We build handling cells for small machined and moulded parts, and need our own pneumatic angular gripper with two jaws for robot arms and slides.
We expect to use 400 a year.

1. The bare jaw tips must stand at least 55 mm apart when open and at most 20 mm apart when closed. The jaws must move together and pass through parallel.
2. At 6 bar each jaw must close with 117 N, measured 50 mm from its pivot. Gripping a part from inside must be at least as strong.
3. It carries parts of up to 0.6 kg. Either jaw may have to bear the whole weight.
4. It must withstand blocked jaws at 10 bar, and a 200 N knock on a jaw, parallel to the pivot axis and 50 mm from the pivot.
5. A full stroke must take no more than 0.1 s each way. With bare jaws it must survive being run without external throttles.
6. Air is filtered, oiled or dry, at 1.5 to 10 bar, from our 5/2 valves. Both ports must be G1/8 and on one side.
7. The robot plate has four M6 screws on a 40 mm square round a 44 mm spigot, 2 mm high. The slide plate has two M6 screws, 30 mm apart, and meets a broad side.
8. Our fingers attach with two screws 25 mm apart: M5 on a jaw's inner or outer face, or M4 on its flanks.
9. Limits are 75 x 60 mm for the body's cross-section, 135 mm overall length, 100 mm across the open jaws, and 1 kg.
10. It works indoors at 5 to 60 °C, with light dust and oil mist.
11. A worn jaw must be replaceable without disturbing the air seals.

The designer's answer:

**From grip to bore and lever**

A grip of 117 N at 50 mm is 5.85 N m at each pivot. The jaws must also be driven both ways, because parts are gripped from inside too. A single-acting cylinder with a return spring would lose the spring's force from one grip, so I use air in both directions.

Bore and lever have to be chosen together. With 15% allowed for friction, a 32 mm bore with a 12 mm rod pulls 415 N at 6 bar. On a 20 mm lever that gives 415/2 × 20 × 0.85/50 = 71 N, which is too little. A 40 mm bore has 1,144 mm² on the rod side and pulls 686 N, which gives 117 N. A 50 mm bore would use nearly 60% more air for force that nobody asked for.

A 15 mm lever would drop the grip to 87 N. A 25 mm lever, with the same 13 mm from pivot to side face, would make the body 76 mm wide, past the 75 mm limit. The pivots therefore stand 20 mm either side of the axis.

**One block for cylinder and pivots**

A separate cylinder tube bolted to a jaw housing would be simpler to bore, but its joint would lie between the bore and the pivots, which must stay in line. I make both in one block of 66 x 78 x 50 mm. It contains about 162 cm³ of metal: 0.44 kg in aluminium, or 1.27 kg in steel, which alone breaks the mass limit. The choice is 6061-T6, hard anodised so that the piston can run directly in the bore.

At 400 a year the block is milled from bar, in six vise set-ups, one for each face. The jaw slot, 18 mm wide and 29 mm deep, runs straight across the body. A 10 mm wall separates it from the bore. The M6 holes for the slide plate sit over this wall, because over the bore their 12 mm of drilling would break into it.

**One cross pin moves both jaws**

Links between rod and jaws would add pieces and pins, each with its own play. Instead, one 6 mm cross pin in the rod's nose slides in an open slot in each jaw's short arm. The shared pin keeps the jaws in step.

The piston travels 7.75 mm. From parallel, the pin goes 5.9 mm forward and 1.85 mm back, so each jaw turns atan(5.9/20) = 16.4° out and atan(1.85/20) = 5.3° in. With 58 mm from pivot to tip, the gap runs from about 61 mm to 17.5 mm.

A forked rod round two jaw tongues is the obvious arrangement. In a 12 mm rod with an 8 mm slot, though, a 6 mm hole leaves only about 4 mm² of metal, or nearly 300 MPa at 10 bar. I turn it inside out: the rod ends in a flat 5 mm blade and the jaws straddle it. The blade keeps about 27 mm² beside the hole, and 1,144/27 gives 42 MPa.

Each jaw has one 3.6 mm fork close to the blade and one 2.45 mm fork further out on the other side. The pin bears on 3.6 mm at 4.5 mm from the axis, and on 2.1 mm at 7.55 mm the other way. Each jaw's load is thus centred within 0.1 mm of the rod's axis, and the rod needs no key. The second jaw is the same piece turned over, and the forks interleave with 0.2 mm of play.

**Jaws and pivots**

The pin meets a flat flank along a line. Closing at 6 bar, 343 N over 5.7 mm is 60 N/mm, and √(60 × 115,000/(π × 3)) gives about 860 MPa of contact pressure. Aluminium would not stand that. The jaws are milled from 42CrMo4, hardened at pivot and forks, ground, and zinc plated clear of the running surfaces.

Opening at 10 bar puts about 414 N on the thicker fork. Bending beside the slot's floor is 414 × 3.85/19.7 = 81 MPa, or twice that if one jaw takes all the force.

Each jaw turns on a hardened and ground C45 pin of 7.97 mm in 8 mm holes. The jaw is 17.9 mm thick, so the cheeks guide it with 0.1 mm of total play. An M4 set screw enters a neck in each pin and holds it.

**Piston, rod and stops**

The piston is turned from 6061-T6 and anodised. An M6 screw clamps the rod into its 7 mm deep socket. The 420 stainless rod is turned and polished to 11.94 mm, and slides in a 12 mm hole through the dividing wall.

Opening ends on a nitrile ring that stands 1 mm proud of the piston's hub. The hub limits how far it can be crushed. Closing ends on the rear cap.

For running without throttles, each port feeds the cylinder through a fixed 1.3 mm airway. I estimate that this limits the piston to 0.19 m/s.

**Closing the rear without touching the mounting**

Cap screws would compete for the corners with the four M6 mounting holes. A DIN 472 retaining ring needs only a groove. It starts 2.5 mm inside the 44 mm recess, so the robot plate's 2 mm spigot still fits.

At 10 bar the cap pushes with 1,353 N. On the groove's 178 mm² flank that is about 8 MPa. The turned cap is 7.4 mm thick and sealed by a 38 x 2 O-ring.

**Air connections**

Both G1/8 ports are on one side, 24.5 mm apart along the bore, one 10 mm above the middle and one 10 mm below. At mid-thickness the rear port's drill point would stop 0.4 mm from the cap's seat. Offset, it leaves about 2.6 mm.

The rear airway opens into that 41.5 mm seat. The piston seal, about 41 mm across before it enters the bore, passes it unsqueezed. Neither airway is crossed in use. Hoses, fittings and throttles stay with the machine, and the gripper has no cables.

With plain ports the grip is lost when pressure is lost, and a part could fall on someone. Two pilot-operated check valves must therefore come in the box, one to screw into each port. A branch of the other port's hose opens each valve. They must work from 1.5 to 10 bar and have a hand vent. They may be 24 mm across, as the rear port's centre is 12.5 mm from the robot plate and the ports are 31.6 mm apart, and weigh 50 g each. They are not in the model or its parts list yet.

The bought parts are the seals, O-rings, retaining ring, screws, check valves and a 6 x 17.8 needle roller as the cross pin.

**Assembly and jaw changes**

The rod seal goes in first. The cross pin is pressed into the rod, and the rod enters from the front. A 20 mm round way through the cheeks clears the pin's ends. The piston follows from the rear and is screwed to the rod while a slotted block holds the blade square. Cap and ring close the cylinder.

Each jaw then slides in from its side, over the blade and onto the cross pin, and its pivot pin and set screw follow. A jaw comes out the same way with the cylinder closed, but the air trapped by both check valves must be vented first.

**Check against the brief**

- **Opening:** met, about 61 mm open (at least 55) and 17.5 mm closed (at most 20). One pin moves both jaws through parallel.
- **Grip:** to be tested. With 35 N of seal drag, (686 − 35)/2 × 20 mm is 6.5 N m. Pin friction takes about 0.35 N m, which leaves 123 N at 50 mm. If friction takes a quarter of the force, only 103 N remains and the target is missed; the bore must then grow. Grip from inside is about a tenth stronger.
- **Payload:** met at 6 bar, with the jaws parallel and the part at rest. The weight on one jaw is 5.9 N × 50 mm = 0.29 N m, against 5.85 N m of grip. With a friction of 0.15, two jaws at 117 N hold 35 N, six times the part's weight, which leaves about 48 m/s² for the arm's motion. With the jaws 16.4° out, plain faces slope by 0.29 and the part slips out, so fingers must be cut to lie parallel on it. At 1.5 bar each jaw grips with at most (172 − 35)/2 × 20/50 = 27 N, and the two hold only 8 N, which a moving arm can shake loose. Fingers that carry the full weight on such weak air must cradle the part, not rely on friction. The buyer makes the fingers, so the instructions must give both rules, and the buyer has yet to agree to them.
- **Blocked jaws:** met by calculation, even if one jaw takes all the force. A fork then bends to about 160 MPa, where quenched and tempered 42CrMo4 yields at 650 MPa or more, and the cross pin presses on the hardened flanks with about 1,700 MPa. A line contact bears about 1.7 times the yield strength, so the flanks need 1,000 MPa, which 50 HRC exceeds.
- **Knock:** to be tested. The 200 N bend the jaw to only about 10 MPa at the finger holes nearest the pivot, but their 10 N m also pry the pivot pin against its holes in the aluminium cheeks.
- **Speed:** to be tested. At 100 mm/s the stroke takes 0.08 s. Running without throttles also needs a test.
- **Air supply:** ports met. At 1.5 bar the closing pull is 172 N, well above seal drag; smooth motion is to be tested, on dry air too.
- **Mounting and fingers:** met. The rear has four M6 holes on a 40 mm square round the 44 mm recess, and each broad face two M6 holes 30 mm apart. The jaws' M5 and M4 holes are 25 mm apart. The label occupies one broad face, so the slide plate goes on the other.
- **Size and mass:** met. The body is 66 x 50 mm, 50.1 with its label (limit 75 x 60). Length is at most about 120.5 mm (135), width across the open jaws 88 mm, or 93 mm with the nitrile ring fully crushed (100), and mass about 0.86 kg, or 0.96 kg with two check valves of 50 g (1 kg).
- **Environment:** nitrile seals stand oil mist and about -20 to 100 °C, which covers 5 to 60 °C. Resistance to dust is to be tested.
- **Jaw change:** met, the cylinder stays closed. The pivot pins are pushed out from the far side, so a slide plate that covers them has to come off first.

Some weak spots stay open. There is no wiper, rod bush, piston wear band or pivot bush, so life depends on grease and clean air. If the dust test shows wear, a wiper and bushes must be added. There is no provision for a position switch; the buyer must still say whether the cells need one.

A grip that is lost with the pressure I do not accept, so the gripper must not carry parts without its check valves. Even with them, air that seeps past the seals weakens the grip in time. Before the gripper is released for carrying parts, it must be tested for how long the valves hold a full-weight part with the supply cut.

design.py (build123d, millimetres) builds the pieces and their assembly, and ends with product, the parts list, where each made piece names the folder of its shop programs. Its other words: bodies: what moves as one, the first standing still; joins: how the copies of a body hold; joints: a tree, each at 0 in the pose drawn; flexible: thin and springy; stops: copies that meet at the end of a range; loops: pins that close a linkage; order: each copy with the way it comes from, and how far; show: about six seconds of the product at work; along: threaded on before the wire is fixed; yearly: how many are made in a year; spec: the ratings, loads, sizes and flows of such a product; drives: what moves each axis; tools: tool points with their payload.

FILE: design.py
import math
from collections import namedtuple

from build123d import *


Thread = namedtuple("Thread", "d pitch drill mouth")
M4 = Thread(4, 0.7, 3.3, 4.6)
M5 = Thread(5, 0.8, 4.2, 5.8)
M6 = Thread(6, 1, 5, 6.5)
G18 = Thread(9.728, 0.907, 8.8, 10.6)  # ISO 228 G1/8
DRILL_POINT = 118
EDGE = 0.3
LEAD_IN = 0.5
SEAL_RAMP = 30  # slope of the seals' lead-ins

# Body: X across, Y along the bore from the rear face, Z through the thickness
BODY_W, BODY_L, BODY_T = 66, 78, 50
SLOT_W, SLOT_DEPTH = 18, 29
SLOT_FLOOR = BODY_L - SLOT_DEPTH
PIN_WAY_D = 20  # keeps the cheeks clear of the drive pin's ends
PIVOT_X, PIVOT_Y, PIVOT_D = 20, BODY_L - 16, 8
SET_SCREW_Z = 20
MOUNT_PITCH, MOUNT_Y = 30, BODY_L - 33
REAR_PITCH = 40
MOUNT_DRILLED = 12
MOUNT_TAPPED = 10
PORTS = {"open": (12.5, 10), "close": (37, -10)}  # y, z on the -X side
PORT_TAPPED, PORT_DRILLED = 7.5, 9.2
AIRWAY_D, AIRWAY_DEPTH = 1.3, 16.5  # fixed throttles that limit the piston's speed at its stops
RECESS_D = 44
RECESS_DEPTH = 6
SEAT_D, SEAT_DEPTH, SEAT_RAMP = 41.5, 14, 0.7  # each seal passes the ring groove or the airway unsqueezed
BORE_D = 40
BORE_END, BORE_RAMP = 39, 0.65
ROD_D = 12
ROD_GROOVE_D, ROD_GROOVE_W, ROD_GROOVE_Y = 16, 3.2, 41
RING_LIP = 2.5
RING_GROOVE_D, RING_GROOVE_W = 46.5, 1.85  # DIN 472 groove for a 44 bore

# Jaw: origin on its pivot, finger along +Y, lever arm along +X
JAW_T = SLOT_W - 0.1
JAW_REACH, JAW_INNER, JAW_OUTER = 58, 6, 8
JAW_TIP_R = 0.5
FINGER_HOLES = (25, 50)
ARM_L, ARM_END_R, THROAT_R = 24, 3, 5.5
FORK_FROM, FORK_ROOT_R = 11, 0.5
FORK_W, FORK_CENTRE, FORK_MOUTH_R = 6.05, 19, 1
# Each arm straddles the rod's blade: a thick fork near it and a thin one further out balance on the rod's axis
BLADE_T, INNER_FORK_T, FORK_PLAY = 5, 3.6, 0.2
INNER_FORK_FROM = BLADE_T / 2 + FORK_PLAY
INNER_FORK_TO = INNER_FORK_FROM + INNER_FORK_T
OUTER_FORK_FROM = INNER_FORK_TO + FORK_PLAY

# Pivot pin
PIN_D, PIN_L, PIN_CHAMFER = PIVOT_D - 0.03, BODY_T, 0.5
PIN_CENTRE_D, PIN_CENTRE_ANGLE = 1.8, 60
PIN_CENTRE_DEPTH = PIN_CENTRE_D / 2 / math.tan(math.radians(PIN_CENTRE_ANGLE / 2))
PIN_NECK_D, PIN_NECK_W = 7, 4.15  # seat of the set screw

# Piston rod: origin on its tapped end, nose along +Z
ROD_RUN_D = ROD_D - 0.06
ROD_RAMP, ROD_RAMP_ANGLE = 0.6, 20  # lead-in for the rod seal and the piston's O-ring
ROD_PIN_AT, ROD_NOSE, ROD_NOSE_CHAMFER = 36.9, 6.6, 1
ROD_L = ROD_PIN_AT + ROD_NOSE
BLADE_D, BLADE_L = 11.7, 17.2  # relieved below the seal track
ROD_TAPPED, ROD_DRILLED = 13, 16
DRIVE_PIN_D, DRIVE_PIN_L = 6, 17.8  # DIN 5402 needle roller
DRIVE_HOLE_D = DRIVE_PIN_D - 0.02  # press fit

# Piston: origin on its rear face, rod side along +Z
PISTON_D, PISTON_L = BORE_D - 0.1, 18.6
BOSS_D, LAND_FROM, LAND_TO = 30, 2.4, 15.9  # the bosses keep the land clear of both airways
HUB_D, HUB_L = 16, 1
SOCKET_DEPTH = 7  # pilots the rod's end
POCKET_D, POCKET_DEPTH, SCREW_HOLE_D = 11, 6.6, 6.6  # for an ISO 4762 M6 screw
SEAL_GROOVE_D, SEAL_GROOVE_W = 34, 4.15
SEAL_AT = (LAND_FROM + LAND_TO) / 2
GLAND_D, GLAND_W, GLAND_AT = 14.3, 2.15, 15.3  # groove of the rod's O-ring
BUMPER_D, BUMPER_T = 28, 2

# Rear cap: origin on its outer face, bore side along +Z
CAP_D, CAP_T = SEAT_D - 0.1, 7.4
FLANGE_D, FLANGE_T = RECESS_D - 0.12, 1.6  # lies between the retaining ring and the recess's floor
CAP_GROOVE_D, CAP_GROOVE_W, CAP_GROOVE_AT = 38.4, 2.65, 4.7

# Label
LABEL_W, LABEL_H, LABEL_R, LABEL_Y = 29, 16, 2.5, 29
LABEL_T = 0.1

# Bought parts
RING_T, RING_BACK, RING_END, RING_LUG = 1.75, 4.2, 2.4, 6  # DIN 472 44 x 1.75; its lugs are round
RING_EYE_D, RING_GAP = 2.5, 8
X_RING_BORE, X_RING_CORD = 32.92, 3.53  # AS568-219
CUP_H, CUP_HEEL, CUP_LIP, CUP_SPREAD = 2.8, 1.2, 0.7, 0.25  # U-cup 12 x 16 x 2.8
CAP_O_RING, ROD_O_RING = (38, 2), (11.5, 1.5)  # bore, cord
SCREW_L, SCREW_HEAD_D, SCREW_HEAD_H = 16, 10, 6  # ISO 4762 M6x16
SCREW_CHAMFER, SCREW_KEY, SCREW_SOCKET = 0.6, 5, 3.3
SET_SCREW_L, SET_SCREW_POINT, SET_SCREW_KEY, SET_SCREW_SOCKET = 8, 0.45, 2, 3  # ISO 4026 M4x8

# Motion: the piston runs from the bumper, jaws open, back to the cap, which bears on the retaining ring
CAP_Y = RING_LIP + RING_T
PISTON_Y = BORE_END - (BUMPER_T - HUB_L) - PISTON_L
STROKE = PISTON_Y - CAP_Y - CAP_T
ROD_Y = PISTON_Y + PISTON_L - SOCKET_DEPTH
DRIVE_PIN_Y = ROD_Y + ROD_PIN_AT
TO_PARALLEL = DRIVE_PIN_Y - PIVOT_Y
OPEN_ANGLE = math.degrees(math.atan(TO_PARALLEL / PIVOT_X))
SHUT_ANGLE = math.degrees(math.atan((TO_PARALLEL - STROKE) / PIVOT_X))
AXIS_Z = BODY_T / 2

STANDING = (Align.CENTER, Align.CENTER, Align.MIN)


def drill_tip(d):
    """Length of a twist drill's point."""
    return d / 2 / math.tan(math.radians(DRILL_POINT / 2))


def ramp(rise, angle=SEAL_RAMP):
    """Length of a seal's lead-in that rises so far."""
    return rise / math.tan(math.radians(angle))


def blind_thread(thread, tapped, drilled):
    """The room of a countersunk blind tapped hole, from z = 0 down."""
    major, core, mouth = thread.d / 2, thread.drill / 2, thread.mouth / 2
    with BuildPart() as hole:
        with BuildSketch(Plane.XZ):
            Polygon((0, 0), (0, -drilled - drill_tip(thread.drill)), (core, -drilled), (core, -tapped),
                    (major, -tapped), (major, major - mouth), (mouth, 0), align=None)
        revolve(axis=Axis.Z)
    return hole.part


def along_bore(y):
    """The plane across the body's bore at y, facing the jaws."""
    return Plane((0, y, 0), x_dir=(1, 0, 0), z_dir=(0, 1, 0))


def make_body():
    mounting_hole = blind_thread(M6, MOUNT_TAPPED, MOUNT_DRILLED)
    port = blind_thread(G18, PORT_TAPPED, PORT_DRILLED)
    with BuildPart() as body:
        Box(BODY_W, BODY_L, BODY_T, align=(Align.CENTER, Align.MIN, Align.CENTER))
        chamfer(body.edges(), EDGE)

        # Jaw slot with a lead-in at its mouth
        with BuildSketch(Plane.YZ):
            Polygon((SLOT_FLOOR, 0), (BODY_L, 0), (BODY_L, SLOT_W / 2 + EDGE), (BODY_L - EDGE, SLOT_W / 2),
                    (SLOT_FLOOR, SLOT_W / 2), align=None)
            mirror(about=Plane.XZ)
        extrude(amount=BODY_W / 2, both=True, mode=Mode.SUBTRACT)

        # Lead-in round both side openings, where the jaws go in
        for side in (1, -1):
            for depth, wider in ((0, LEAD_IN), (LEAD_IN, 0)):
                with BuildSketch(Plane.YZ.offset(side * (BODY_W / 2 - depth))):
                    with Locations((BODY_L, 0)):
                        Rectangle(2 * (SLOT_DEPTH + wider), SLOT_W + 2 * wider)
            loft(ruled=True, mode=Mode.SUBTRACT)

        # Way of the drive pin through the cheeks
        with Locations(along_bore(BODY_L)):
            CounterSinkHole(PIN_WAY_D / 2, PIN_WAY_D / 2 + EDGE, SLOT_DEPTH, 90)

        # Rear recess; behind it the cap seat, cylinder and rod guide
        with BuildSketch(Plane.XY):
            Polygon((0, 0), (RECESS_D / 2 + EDGE, 0), (RECESS_D / 2, ramp(EDGE)), (RECESS_D / 2, RECESS_DEPTH),
                    (SEAT_D / 2 + SEAT_RAMP, RECESS_DEPTH), (SEAT_D / 2, RECESS_DEPTH + ramp(SEAT_RAMP)),
                    (SEAT_D / 2, SEAT_DEPTH), (BORE_D / 2 + BORE_RAMP, SEAT_DEPTH), (BORE_D / 2, SEAT_DEPTH + ramp(BORE_RAMP)),
                    (BORE_D / 2, BORE_END), (ROD_D / 2 + LEAD_IN, BORE_END), (ROD_D / 2, BORE_END + LEAD_IN),
                    (ROD_D / 2, SLOT_FLOOR - LEAD_IN), (ROD_D / 2 + LEAD_IN, SLOT_FLOOR), (0, SLOT_FLOOR), align=None)
        revolve(axis=Axis.Y, mode=Mode.SUBTRACT)

        # Grooves of the retaining ring and the rod seal
        with Locations(along_bore(RING_LIP)):
            Cylinder(RING_GROOVE_D / 2, RING_GROOVE_W, align=STANDING, mode=Mode.SUBTRACT)
        with Locations(along_bore(ROD_GROOVE_Y)):
            Cylinder(ROD_GROOVE_D / 2, ROD_GROOVE_W, align=STANDING, mode=Mode.SUBTRACT)

        for side in (1, -1):
            # Pivot holes, in line through both cheeks
            with Locations(Plane((0, PIVOT_Y, side * BODY_T / 2), x_dir=(1, 0, 0), z_dir=(0, 0, side))):
                with GridLocations(2 * PIVOT_X, 0, 2, 1):
                    CounterSinkHole(PIVOT_D / 2, PIVOT_D / 2 + EDGE, BODY_T / 2, 90)
            # Mounting holes in the broad faces
            with Locations(Plane((0, MOUNT_Y, side * BODY_T / 2), x_dir=(1, 0, 0), z_dir=(0, 0, side))):
                with GridLocations(MOUNT_PITCH, 0, 2, 1):
                    add(mounting_hole, mode=Mode.SUBTRACT)
            # Set screw holes in the upper cheek
            with Locations(Plane((side * BODY_W / 2, PIVOT_Y, SET_SCREW_Z), z_dir=(side, 0, 0))):
                CounterSinkHole(M4.d / 2, M4.mouth / 2, BODY_W / 2 - PIVOT_X, 90)

        # Mounting holes in the rear face
        with Locations(Plane.XZ):
            with GridLocations(REAR_PITCH, REAR_PITCH, 2, 2):
                add(mounting_hole, mode=Mode.SUBTRACT)

        # Ports, each with an airway to its end of the cylinder
        with Locations(*[Plane((-BODY_W / 2, y, z), z_dir=(-1, 0, 0)) for y, z in PORTS.values()]):
            add(port, mode=Mode.SUBTRACT)
            Hole(AIRWAY_D / 2, AIRWAY_DEPTH)
    return body.part


def make_jaw():
    with BuildPart() as jaw:
        # L-shaped lever with its heel round the pivot
        with BuildSketch():
            with BuildLine():
                Polyline((0, -JAW_OUTER), (ARM_L, -JAW_OUTER), (ARM_L, JAW_OUTER), (JAW_INNER, JAW_OUTER),
                         (JAW_INNER, JAW_REACH), (-JAW_OUTER, JAW_REACH), (-JAW_OUTER, 0))
                CenterArc((0, 0), JAW_OUTER, 180, 90)
            make_face()
            fillet(vertices().group_by(Axis.X)[-1], ARM_END_R)
            fillet(vertices().sort_by_distance((JAW_INNER, JAW_OUTER, 0))[0], THROAT_R)
            fillet(vertices().group_by(Axis.Y)[-1], JAW_TIP_R)
        extrude(amount=JAW_T / 2, both=True)
        chamfer(jaw.edges().filter_by(Plane.XY), EDGE)

        # Open slot for the drive pin, with a rounded mouth
        with BuildSketch():
            SlotCenterPoint((ARM_L, 0), (FORK_CENTRE, 0), FORK_W)
            with Locations((ARM_L, 0)):
                Rectangle(ARM_L, 2 * JAW_OUTER, align=(Align.MIN, Align.CENTER))
            fillet(vertices().sort_by_distance((ARM_L, 0, 0))[:2], FORK_MOUTH_R)
        extrude(amount=JAW_T / 2, both=True, mode=Mode.SUBTRACT)

        # A gap and a rebate leave two forks, which interleave with those of the other jaw turned over
        with BuildSketch(Plane.XZ):
            with Locations((FORK_FROM, -OUTER_FORK_FROM), (FORK_FROM, INNER_FORK_TO)):
                RectangleRounded(ARM_L, OUTER_FORK_FROM + INNER_FORK_FROM, FORK_ROOT_R, align=(Align.MIN, Align.MIN))
            Polygon((FORK_FROM - EDGE, JAW_T / 2), (FORK_FROM, JAW_T / 2 - EDGE), (FORK_FROM, JAW_T / 2), align=None)
        extrude(amount=JAW_OUTER + THROAT_R, both=True, mode=Mode.SUBTRACT)

        # Pivot bore, and the threads that take a finger on either broad face
        for side in (1, -1):
            with Locations(Plane((0, 0, side * JAW_T / 2), z_dir=(0, 0, side))):
                CounterSinkHole(PIVOT_D / 2, PIVOT_D / 2 + LEAD_IN, JAW_T / 2, 90)
            with Locations(*[Plane((0, y, side * JAW_T / 2), z_dir=(0, 0, side)) for y in FINGER_HOLES]):
                CounterSinkHole(M4.d / 2, M4.mouth / 2, JAW_T / 2, 90)

        # Threads that take a finger on the gripping face or the back
        for side, depth in ((1, JAW_INNER), (-1, JAW_OUTER)):
            with Locations(*[Plane((side * depth, y, 0), z_dir=(side, 0, 0)) for y in FINGER_HOLES]):
                CounterSinkHole(M5.d / 2, M5.mouth / 2, JAW_INNER + JAW_OUTER, 90)
    return jaw.part


def make_pivot_pin():
    with BuildPart() as pin:
        Cylinder(PIN_D / 2, PIN_L)
        chamfer(pin.edges().filter_by(GeomType.CIRCLE), PIN_CHAMFER)
        # Neck for the set screw, and a lathe centre in each end
        with BuildSketch(Plane.XZ):
            with Locations((PIN_D / 2, SET_SCREW_Z)):
                Rectangle(PIN_D - PIN_NECK_D, PIN_NECK_W)
        revolve(axis=Axis.Z, mode=Mode.SUBTRACT)
        with Locations(*[Plane((0, 0, side * PIN_L / 2), z_dir=(0, 0, -side)) for side in (1, -1)]):
            Cone(PIN_CENTRE_D / 2, 0, PIN_CENTRE_DEPTH, align=STANDING, mode=Mode.SUBTRACT)
    return pin.part


def make_piston_rod():
    r, nose, track = ROD_RUN_D / 2, BLADE_D / 2, ROD_L - BLADE_L
    screw_hole = blind_thread(M6, ROD_TAPPED, ROD_DRILLED)
    with BuildPart() as rod:
        # One plain track for the piston, the seal and the guide, then the nose
        with BuildSketch(Plane.XZ):
            Polygon((0, 0), (r - ROD_RAMP, 0), (r, ramp(ROD_RAMP, ROD_RAMP_ANGLE)), (r, track), (nose, track),
                    (nose, ROD_L - ROD_NOSE_CHAMFER), (nose - ROD_NOSE_CHAMFER, ROD_L), (0, ROD_L), align=None)
        revolve(axis=Axis.Z)

        # Thread of the piston screw
        with Locations(Plane.YX):
            add(screw_hole, mode=Mode.SUBTRACT)

        # Two flats leave the blade between the jaws' forks
        with BuildSketch(Plane.XY.offset(ROD_L)):
            with GridLocations(0, BLADE_T + ROD_D, 1, 2):
                Rectangle(ROD_D, ROD_D)
        extrude(amount=-BLADE_L, mode=Mode.SUBTRACT)

        # Seat of the drive pin
        with Locations(*[Plane((0, side * BLADE_T / 2, ROD_PIN_AT), z_dir=(0, side, 0)) for side in (1, -1)]):
            CounterSinkHole(DRIVE_HOLE_D / 2, DRIVE_HOLE_D / 2 + EDGE, BLADE_T / 2, 90)
    return rod.part


def make_piston():
    r, boss, seat, floor = PISTON_D / 2, BOSS_D / 2, PISTON_L - HUB_L, PISTON_L - SOCKET_DEPTH
    with BuildPart() as piston:
        with BuildSketch(Plane.XZ):
            # Rear boss, land, bumper seat and hub, then the rod's socket and the screw's hole and pocket
            Polygon((POCKET_D / 2 + LEAD_IN, 0), (boss - EDGE, 0), (boss, EDGE), (boss, LAND_FROM),
                    (r - LEAD_IN, LAND_FROM), (r, LAND_FROM + LEAD_IN), (r, LAND_TO - ramp(LEAD_IN)),
                    (r - LEAD_IN, LAND_TO), (boss, LAND_TO), (boss, seat - EDGE), (boss - EDGE, seat),
                    (HUB_D / 2, seat), (HUB_D / 2, PISTON_L - EDGE), (HUB_D / 2 - EDGE, PISTON_L),
                    (ROD_D / 2 + EDGE, PISTON_L), (ROD_D / 2, PISTON_L - EDGE), (ROD_D / 2, floor),
                    (SCREW_HOLE_D / 2, floor), (SCREW_HOLE_D / 2, POCKET_DEPTH + EDGE), (SCREW_HOLE_D / 2 + EDGE, POCKET_DEPTH),
                    (POCKET_D / 2, POCKET_DEPTH), (POCKET_D / 2, LEAD_IN), align=None)
            # Grooves of the piston seal and the rod's O-ring
            with Locations((r, SEAL_AT)):
                Rectangle(PISTON_D - SEAL_GROOVE_D, SEAL_GROOVE_W, mode=Mode.SUBTRACT)
            with Locations((ROD_D / 2, GLAND_AT)):
                Rectangle(GLAND_D - ROD_D, GLAND_W, mode=Mode.SUBTRACT)
        revolve(axis=Axis.Z)
    return piston.part


def make_rear_cap():
    r, flange = CAP_D / 2, FLANGE_D / 2
    with BuildPart() as cap:
        with BuildSketch(Plane.XZ):
            # Flange, and the spigot with the O-ring's groove
            Polygon((0, 0), (flange - EDGE, 0), (flange, EDGE), (flange, FLANGE_T), (r, FLANGE_T),
                    (r, CAP_T - ramp(EDGE)), (r - EDGE, CAP_T), (0, CAP_T), align=None)
            with Locations((r, CAP_GROOVE_AT)):
                Rectangle(CAP_D - CAP_GROOVE_D, CAP_GROOVE_W, mode=Mode.SUBTRACT)
        revolve(axis=Axis.Z)
    return cap.part


def make_bumper():
    with BuildPart() as bumper:
        with BuildSketch():
            Circle(BUMPER_D / 2)
            Circle(HUB_D / 2, mode=Mode.SUBTRACT)
        extrude(amount=BUMPER_T)
    return bumper.part


def make_label():
    with BuildPart() as label:
        with BuildSketch():
            RectangleRounded(LABEL_W, LABEL_H, LABEL_R)
        extrude(amount=LABEL_T)
    return label.part


def make_retaining_ring():
    r = RING_GROOVE_D / 2
    eye_x = (RING_GAP + RING_LUG) / 2 - LEAD_IN
    eye_y = math.sqrt((r - RING_LUG / 2 - EDGE) ** 2 - eye_x ** 2)
    with BuildPart() as ring:
        with BuildSketch():
            Circle(r)
            with Locations((0, (RING_END - RING_BACK) / 2)):
                Circle(r - (RING_BACK + RING_END) / 2, mode=Mode.SUBTRACT)
            with Locations((eye_x, -eye_y), (-eye_x, -eye_y)):
                Circle(RING_LUG / 2 - EDGE)
                Circle(RING_EYE_D / 2, mode=Mode.SUBTRACT)
            Rectangle(RING_GAP, 2 * r, align=(Align.CENTER, Align.MAX), mode=Mode.SUBTRACT)
        extrude(amount=RING_T)
    return ring.part


def make_piston_seal():
    lobe = X_RING_CORD / 5
    between = X_RING_CORD - 2 * lobe
    with BuildPart() as seal:
        # Four lobes, centred between the groove's floor and the bore
        with BuildSketch(Plane.XZ):
            with Locations(((SEAL_GROOVE_D + BORE_D) / 4, 0)):
                Rectangle(between + lobe, between + lobe)
                with GridLocations(between, between, 2, 2):
                    Circle(lobe)
        revolve(axis=Axis.Z)
    return seal.part


def make_rod_seal():
    inner, outer = ROD_D / 2, ROD_GROOVE_D / 2
    with BuildPart() as seal:
        # The lips, at z = 0, spread against the rod and the groove's floor
        with BuildSketch(Plane.XZ):
            Polygon((inner - CUP_SPREAD, 0), (inner - CUP_SPREAD + CUP_LIP, 0), ((inner + outer) / 2, CUP_H - CUP_HEEL),
                    (outer + CUP_SPREAD - CUP_LIP, 0), (outer + CUP_SPREAD, 0), (outer, CUP_H), (inner, CUP_H), align=None)
        revolve(axis=Axis.Z)
    return seal.part


def o_ring(bore, cord):
    with BuildPart() as ring:
        Torus((bore + cord) / 2, cord / 2)
    return ring.part


def make_cap_o_ring():
    return o_ring(*CAP_O_RING)


def make_rod_o_ring():
    return o_ring(*ROD_O_RING)


def make_piston_screw():
    with BuildPart() as screw:
        Cylinder(SCREW_HEAD_D / 2, SCREW_HEAD_H, align=STANDING)
        Cylinder(M6.d / 2, SCREW_L, align=(Align.CENTER, Align.CENTER, Align.MAX))
        rims = screw.edges().filter_by(GeomType.CIRCLE).sort_by(Axis.Z)
        chamfer([rims[0], rims[-1]], SCREW_CHAMFER)
        with BuildSketch(Plane.XY.offset(SCREW_HEAD_H)):
            RegularPolygon(SCREW_KEY / 2, 6, major_radius=False)
        extrude(amount=-SCREW_SOCKET, mode=Mode.SUBTRACT)
    return screw.part


def make_drive_pin():
    with BuildPart() as pin:
        Cylinder(DRIVE_PIN_D / 2, DRIVE_PIN_L)
        chamfer(pin.edges().filter_by(GeomType.CIRCLE), EDGE)
    return pin.part


def make_set_screw():
    with BuildPart() as screw:
        Cylinder(M4.d / 2, SET_SCREW_L, align=(Align.CENTER, Align.CENTER, Align.MAX))
        chamfer(screw.edges().sort_by(Axis.Z)[0], SET_SCREW_POINT)
        with BuildSketch():
            RegularPolygon(SET_SCREW_KEY / 2, 6, major_radius=False)
        extrude(amount=-SET_SCREW_SOCKET, mode=Mode.SUBTRACT)
    return screw.part


def on_axis(y):
    """Places a round piece on the cylinder's axis at y, its +Z toward the jaws."""
    return Location((0, y, AXIS_Z), (-90, 0, 0))


if __name__ == "__main__":
    jaw, pivot_pin, set_screw = make_jaw(), make_pivot_pin(), make_set_screw()
    screw_x = PIVOT_X + PIN_NECK_D / 2 + SET_SCREW_L
    assembly = Compound(children=[
        Location((0, 0, AXIS_Z)) * make_body(),  # Body-1
        Location((-PIVOT_X, PIVOT_Y, AXIS_Z), (0, 0, OPEN_ANGLE)) * jaw,  # Jaw-1
        Location((PIVOT_X, PIVOT_Y, AXIS_Z), (0, 180, OPEN_ANGLE)) * jaw,  # Jaw-2
        Location((-PIVOT_X, PIVOT_Y, AXIS_Z)) * pivot_pin,  # Pivot pin-1
        Location((PIVOT_X, PIVOT_Y, AXIS_Z)) * pivot_pin,  # Pivot pin-2
        Location((-screw_x, PIVOT_Y, AXIS_Z + SET_SCREW_Z), (0, -90, 0)) * set_screw,  # Set screw-1
        Location((screw_x, PIVOT_Y, AXIS_Z + SET_SCREW_Z), (0, 90, 0)) * set_screw,  # Set screw-2
        on_axis(ROD_GROOVE_Y + ROD_GROOVE_W - CUP_H) * make_rod_seal(),  # Rod seal-1
        on_axis(ROD_Y) * make_piston_rod(),  # Piston rod-1
        Location((0, DRIVE_PIN_Y, AXIS_Z)) * make_drive_pin(),  # Drive pin-1
        on_axis(PISTON_Y) * make_piston(),  # Piston-1
        on_axis(PISTON_Y + SEAL_AT) * make_piston_seal(),  # Piston seal-1
        on_axis(PISTON_Y + GLAND_AT) * make_rod_o_ring(),  # Rod O-ring-1
        on_axis(PISTON_Y + PISTON_L - HUB_L) * make_bumper(),  # Bumper-1
        on_axis(PISTON_Y + POCKET_DEPTH) * Rot(180, 0, 0) * make_piston_screw(),  # Piston screw-1
        on_axis(CAP_Y) * make_rear_cap(),  # Rear cap-1
        on_axis(CAP_Y + CAP_GROOVE_AT) * make_cap_o_ring(),  # Cap O-ring-1
        on_axis(RING_LIP) * make_retaining_ring(),  # Retaining ring-1
        Location((0, LABEL_Y, BODY_T)) * make_label(),  # Label-1
    ])

WORK_BAR, MOST_BAR = 6, 10
CLOSING_AREA = math.pi / 4 * (BORE_D ** 2 - ROD_D ** 2)
PULL, MOST_PULL = round(CLOSING_AREA * WORK_BAR / 10), round(CLOSING_AREA * MOST_BAR / 10)
GRIP_AT = FINGER_HOLES[-1]
GRIP = round(0.85 * PULL / 2 * PIVOT_X / GRIP_AT)  # newtons a jaw, after friction
SIN, COS = math.sin(math.radians(OPEN_ANGLE)), math.cos(math.radians(OPEN_ANGLE))
JAWS = (("left jaw", "Jaw-1", -1), ("right jaw", "Jaw-2", 1))
GRIP_POINTS = {copy: [side * (PIVOT_X + GRIP_AT * SIN), PIVOT_Y + GRIP_AT * COS, AXIS_Z] for _, copy, side in JAWS}

product = {
    "name": "Pneumatic angular gripper 40D",
    "yearly": 400,
    "pieces": {
        "Body": {"folder": "body", "material": "aluminium 6061-T6", "finish": "#5c5a52 anodised aluminium"},
        "Jaw": {"folder": "jaw", "material": "alloy steel 42CrMo4", "finish": "zinc steel"},
        "Pivot pin": {"folder": "pivot_pin", "material": "steel C45", "finish": "steel"},
        "Piston rod": {"folder": "piston_rod", "material": "stainless steel 420", "finish": "stainless steel"},
        "Piston": {"folder": "piston", "material": "aluminium 6061-T6", "finish": "anodised aluminium"},
        "Rear cap": {"folder": "rear_cap", "material": "aluminium 6061-T6", "finish": "black anodised aluminium"},
        "Bumper": {"folder": "bumper", "material": "rubber NBR", "finish": "black rubber"},
        "Label": {"folder": "label", "material": "PET", "finish": "#b4c2cf plastic"},
        "Drive pin": {"bought": "needle roller DIN 5402 6 x 17.8, 60 HRC", "material": "bearing steel 100Cr6",
                      "finish": "steel", "grams": 3.9},
        "Set screw": {"bought": "ISO4026 M4x8"},
        "Piston screw": {"bought": "ISO4762 M6x16"},
        "Retaining ring": {"bought": "internal circlip DIN 472 44 x 1.75", "material": "spring steel",
                           "finish": "blackened steel", "grams": 6, "flexible": True},
        "Piston seal": {"bought": f"X-ring seal {X_RING_BORE} x {X_RING_CORD} NBR 70", "material": "rubber NBR",
                        "finish": "black rubber", "grams": 1.4},
        "Rod seal": {"bought": "pneumatic U-cup lip seal 12 x 16 x 2.8 NBR, 10 bar", "material": "rubber NBR",
                     "finish": "black rubber", "grams": 0.3},
        "Cap O-ring": {"bought": "ORING 38x2", "material": "rubber NBR"},
        "Rod O-ring": {"bought": "ORING 11.5x1.5", "material": "rubber NBR"},
    },
    "bodies": {
        "frame": ["Body-1"],
        "piston": ["Piston-1", "Piston rod-1", "Drive pin-1", "Piston seal-1", "Rod O-ring-1", "Bumper-1", "Piston screw-1"],
        "left jaw": ["Jaw-1"],
        "right jaw": ["Jaw-2"],
    },
    "joins": [
        ["Drive pin-1", "Piston rod-1", "press"],
        ["Bumper-1", "Piston-1", "glue"],
        ["Label-1", "Body-1", "glue"],  # its own adhesive backing
        *[[f"Set screw-{k}", "Body-1", "glue"] for k in (1, 2)],  # medium thread locker, which a key undoes
        ["Piston screw-1", "Piston rod-1", "glue"],  # the same thread locker
    ],
    "joints": [
        {"name": "piston", "type": "slide", "on": "frame", "moves": "piston", "at": [0, PISTON_Y + PISTON_L, AXIS_Z],
         "axis": [0, 1, 0], "range": [-STROKE, 0]},
        *[{"name": name, "type": "hinge", "on": "frame", "moves": name, "at": [side * PIVOT_X, PIVOT_Y, AXIS_Z],
           "axis": [0, 0, -side], "range": [SHUT_ANGLE - OPEN_ANGLE, 0]} for name, _, side in JAWS],
    ],
    "loops": [{"type": "slot", "between": [name, "piston"], "at": [0, DRIVE_PIN_Y, AXIS_Z],
               "axis": [0, 0, 1], "along": [-side * COS, SIN, 0]} for name, _, side in JAWS],
    "stops": [{"joint": "piston", "at": 0, "between": ["Bumper-1", "Body-1"]},
              {"joint": "piston", "at": -STROKE, "between": ["Piston-1", "Rear cap-1"]}],
    # Supply: air at 1.5 to 10 bar from the machine's 5/2 valve; the rear port opens, the front port closes. No electrics.
    # The airways pass 190 mm/s at most; the valve's exhaust throttles set the working speed
    # Rated and peak are the closing pull at 6 and 10 bar; opening is a tenth stronger
    "drives": [{"joint": "piston", "by": ["Body-1", "Piston-1"], "rated": PULL, "peak": MOST_PULL, "speed": 100}],
    # One part of 0.6 kg between the jaws; either jaw may bear all of it
    "tools": [{"on": copy, "at": at, "payload_kg": 0.6} for copy, at in GRIP_POINTS.items()],
    # Seals, bore, pins and forks are greased
    "order": [
        {"put": ["Body-1"]},
        {"put": ["Rod seal-1"], "from": [0, -1, 0], "travel": 50},
        # The drive pin is pressed to a stop in the anvil, evenly proud of the blade
        {"group": "rod", "steps": [
            {"put": ["Piston rod-1"]},
            {"put": ["Drive pin-1"], "from": [0, 0, 1], "travel": 20}]},
        {"put": ["@rod"], "from": [0, 1, 0], "travel": 65},
        {"group": "piston", "steps": [
            {"put": ["Piston-1"]},
            {"put": ["Rod O-ring-1"], "from": [0, 1, 0], "travel": 10},
            {"put": ["Piston seal-1"], "from": [0, 1, 0], "travel": 15},
            {"put": ["Bumper-1"], "from": [0, 1, 0], "travel": 10}]},
        # A slotted block between the cheeks holds the rod's blade square; the screw takes 6 N m
        {"put": ["@piston"], "from": [0, -1, 0], "travel": 45},
        {"put": ["Piston screw-1"], "from": [0, -1, 0], "travel": 45},
        {"group": "cap", "steps": [
            {"put": ["Rear cap-1"]},
            {"put": ["Cap O-ring-1"], "from": [0, 1, 0], "travel": 10}]},
        {"put": ["@cap"], "from": [0, -1, 0], "travel": 20},
        {"put": ["Retaining ring-1"], "from": [0, -1, 0], "travel": 10},
        {"put": ["Jaw-1"], "path": [[-9 * COS, -9 * SIN, 0], [-40, 0, 0]]},
        {"put": ["Pivot pin-1"], "from": [0, 0, 1], "travel": 55},
        {"put": ["Set screw-1"], "from": [-1, 0, 0], "travel": 15},
        {"put": ["Jaw-2"], "path": [[9 * COS, -9 * SIN, 0], [40, 0, 0]]},
        {"put": ["Pivot pin-2"], "from": [0, 0, 1], "travel": 55},
        {"put": ["Set screw-2"], "from": [1, 0, 0], "travel": 15},
        {"put": ["Label-1"], "from": [0, 0, 1], "travel": 10},
    ],
    "show": [
        {"move": {"piston": -TO_PARALLEL}, "seconds": 1},
        {"move": {"piston": -TO_PARALLEL}, "seconds": 0.8},
        {"move": {"piston": 0}, "seconds": 0.8},
        {"move": {"piston": -STROKE}, "seconds": 1.4},
        {"move": {"piston": 0}, "seconds": 1.2},
        {"move": {"piston": -STROKE}, "seconds": 0.4},
        {"move": {"piston": 0}, "seconds": 0.4},
    ],
    "spec": {
        "grams": 900,
        "size": [88, 119, BODY_T],
        "mates": [["Body-1", "G1/8"], ["Body-1", "M6"], ["Jaw-1", "M5"], ["Jaw-1", "M4"]],
        # Both jaws grip at once, so each has half of the piston's pull
        "work": [{"drive": "piston", "by": "fluid", "out": name, "travel": 20, "newtons": GRIP * GRIP_AT, "rated": PULL / 2}
                 for name, _, _ in JAWS],
        "loads": [{"in": "Body-1", "bar": MOST_BAR},
                  *[{"joint": name, "newton_metres": 12.6} for name, _, _ in JAWS],
                  *[{"on": copy, "newtons": 200, "way": [0, 0, -1], "at": at} for copy, at in GRIP_POINTS.items()]],
        # Each flow ends in its chamber and exhausts the way it came
        "flows": [{"of": "air", "bar": MOST_BAR, "in": [1 - BODY_W / 2, y, AXIS_Z + z],
                   "out": [(BOSS_D + BORE_D) / 4, y, AXIS_Z], "bore": AIRWAY_D} for y, z in PORTS.values()],
    },
}
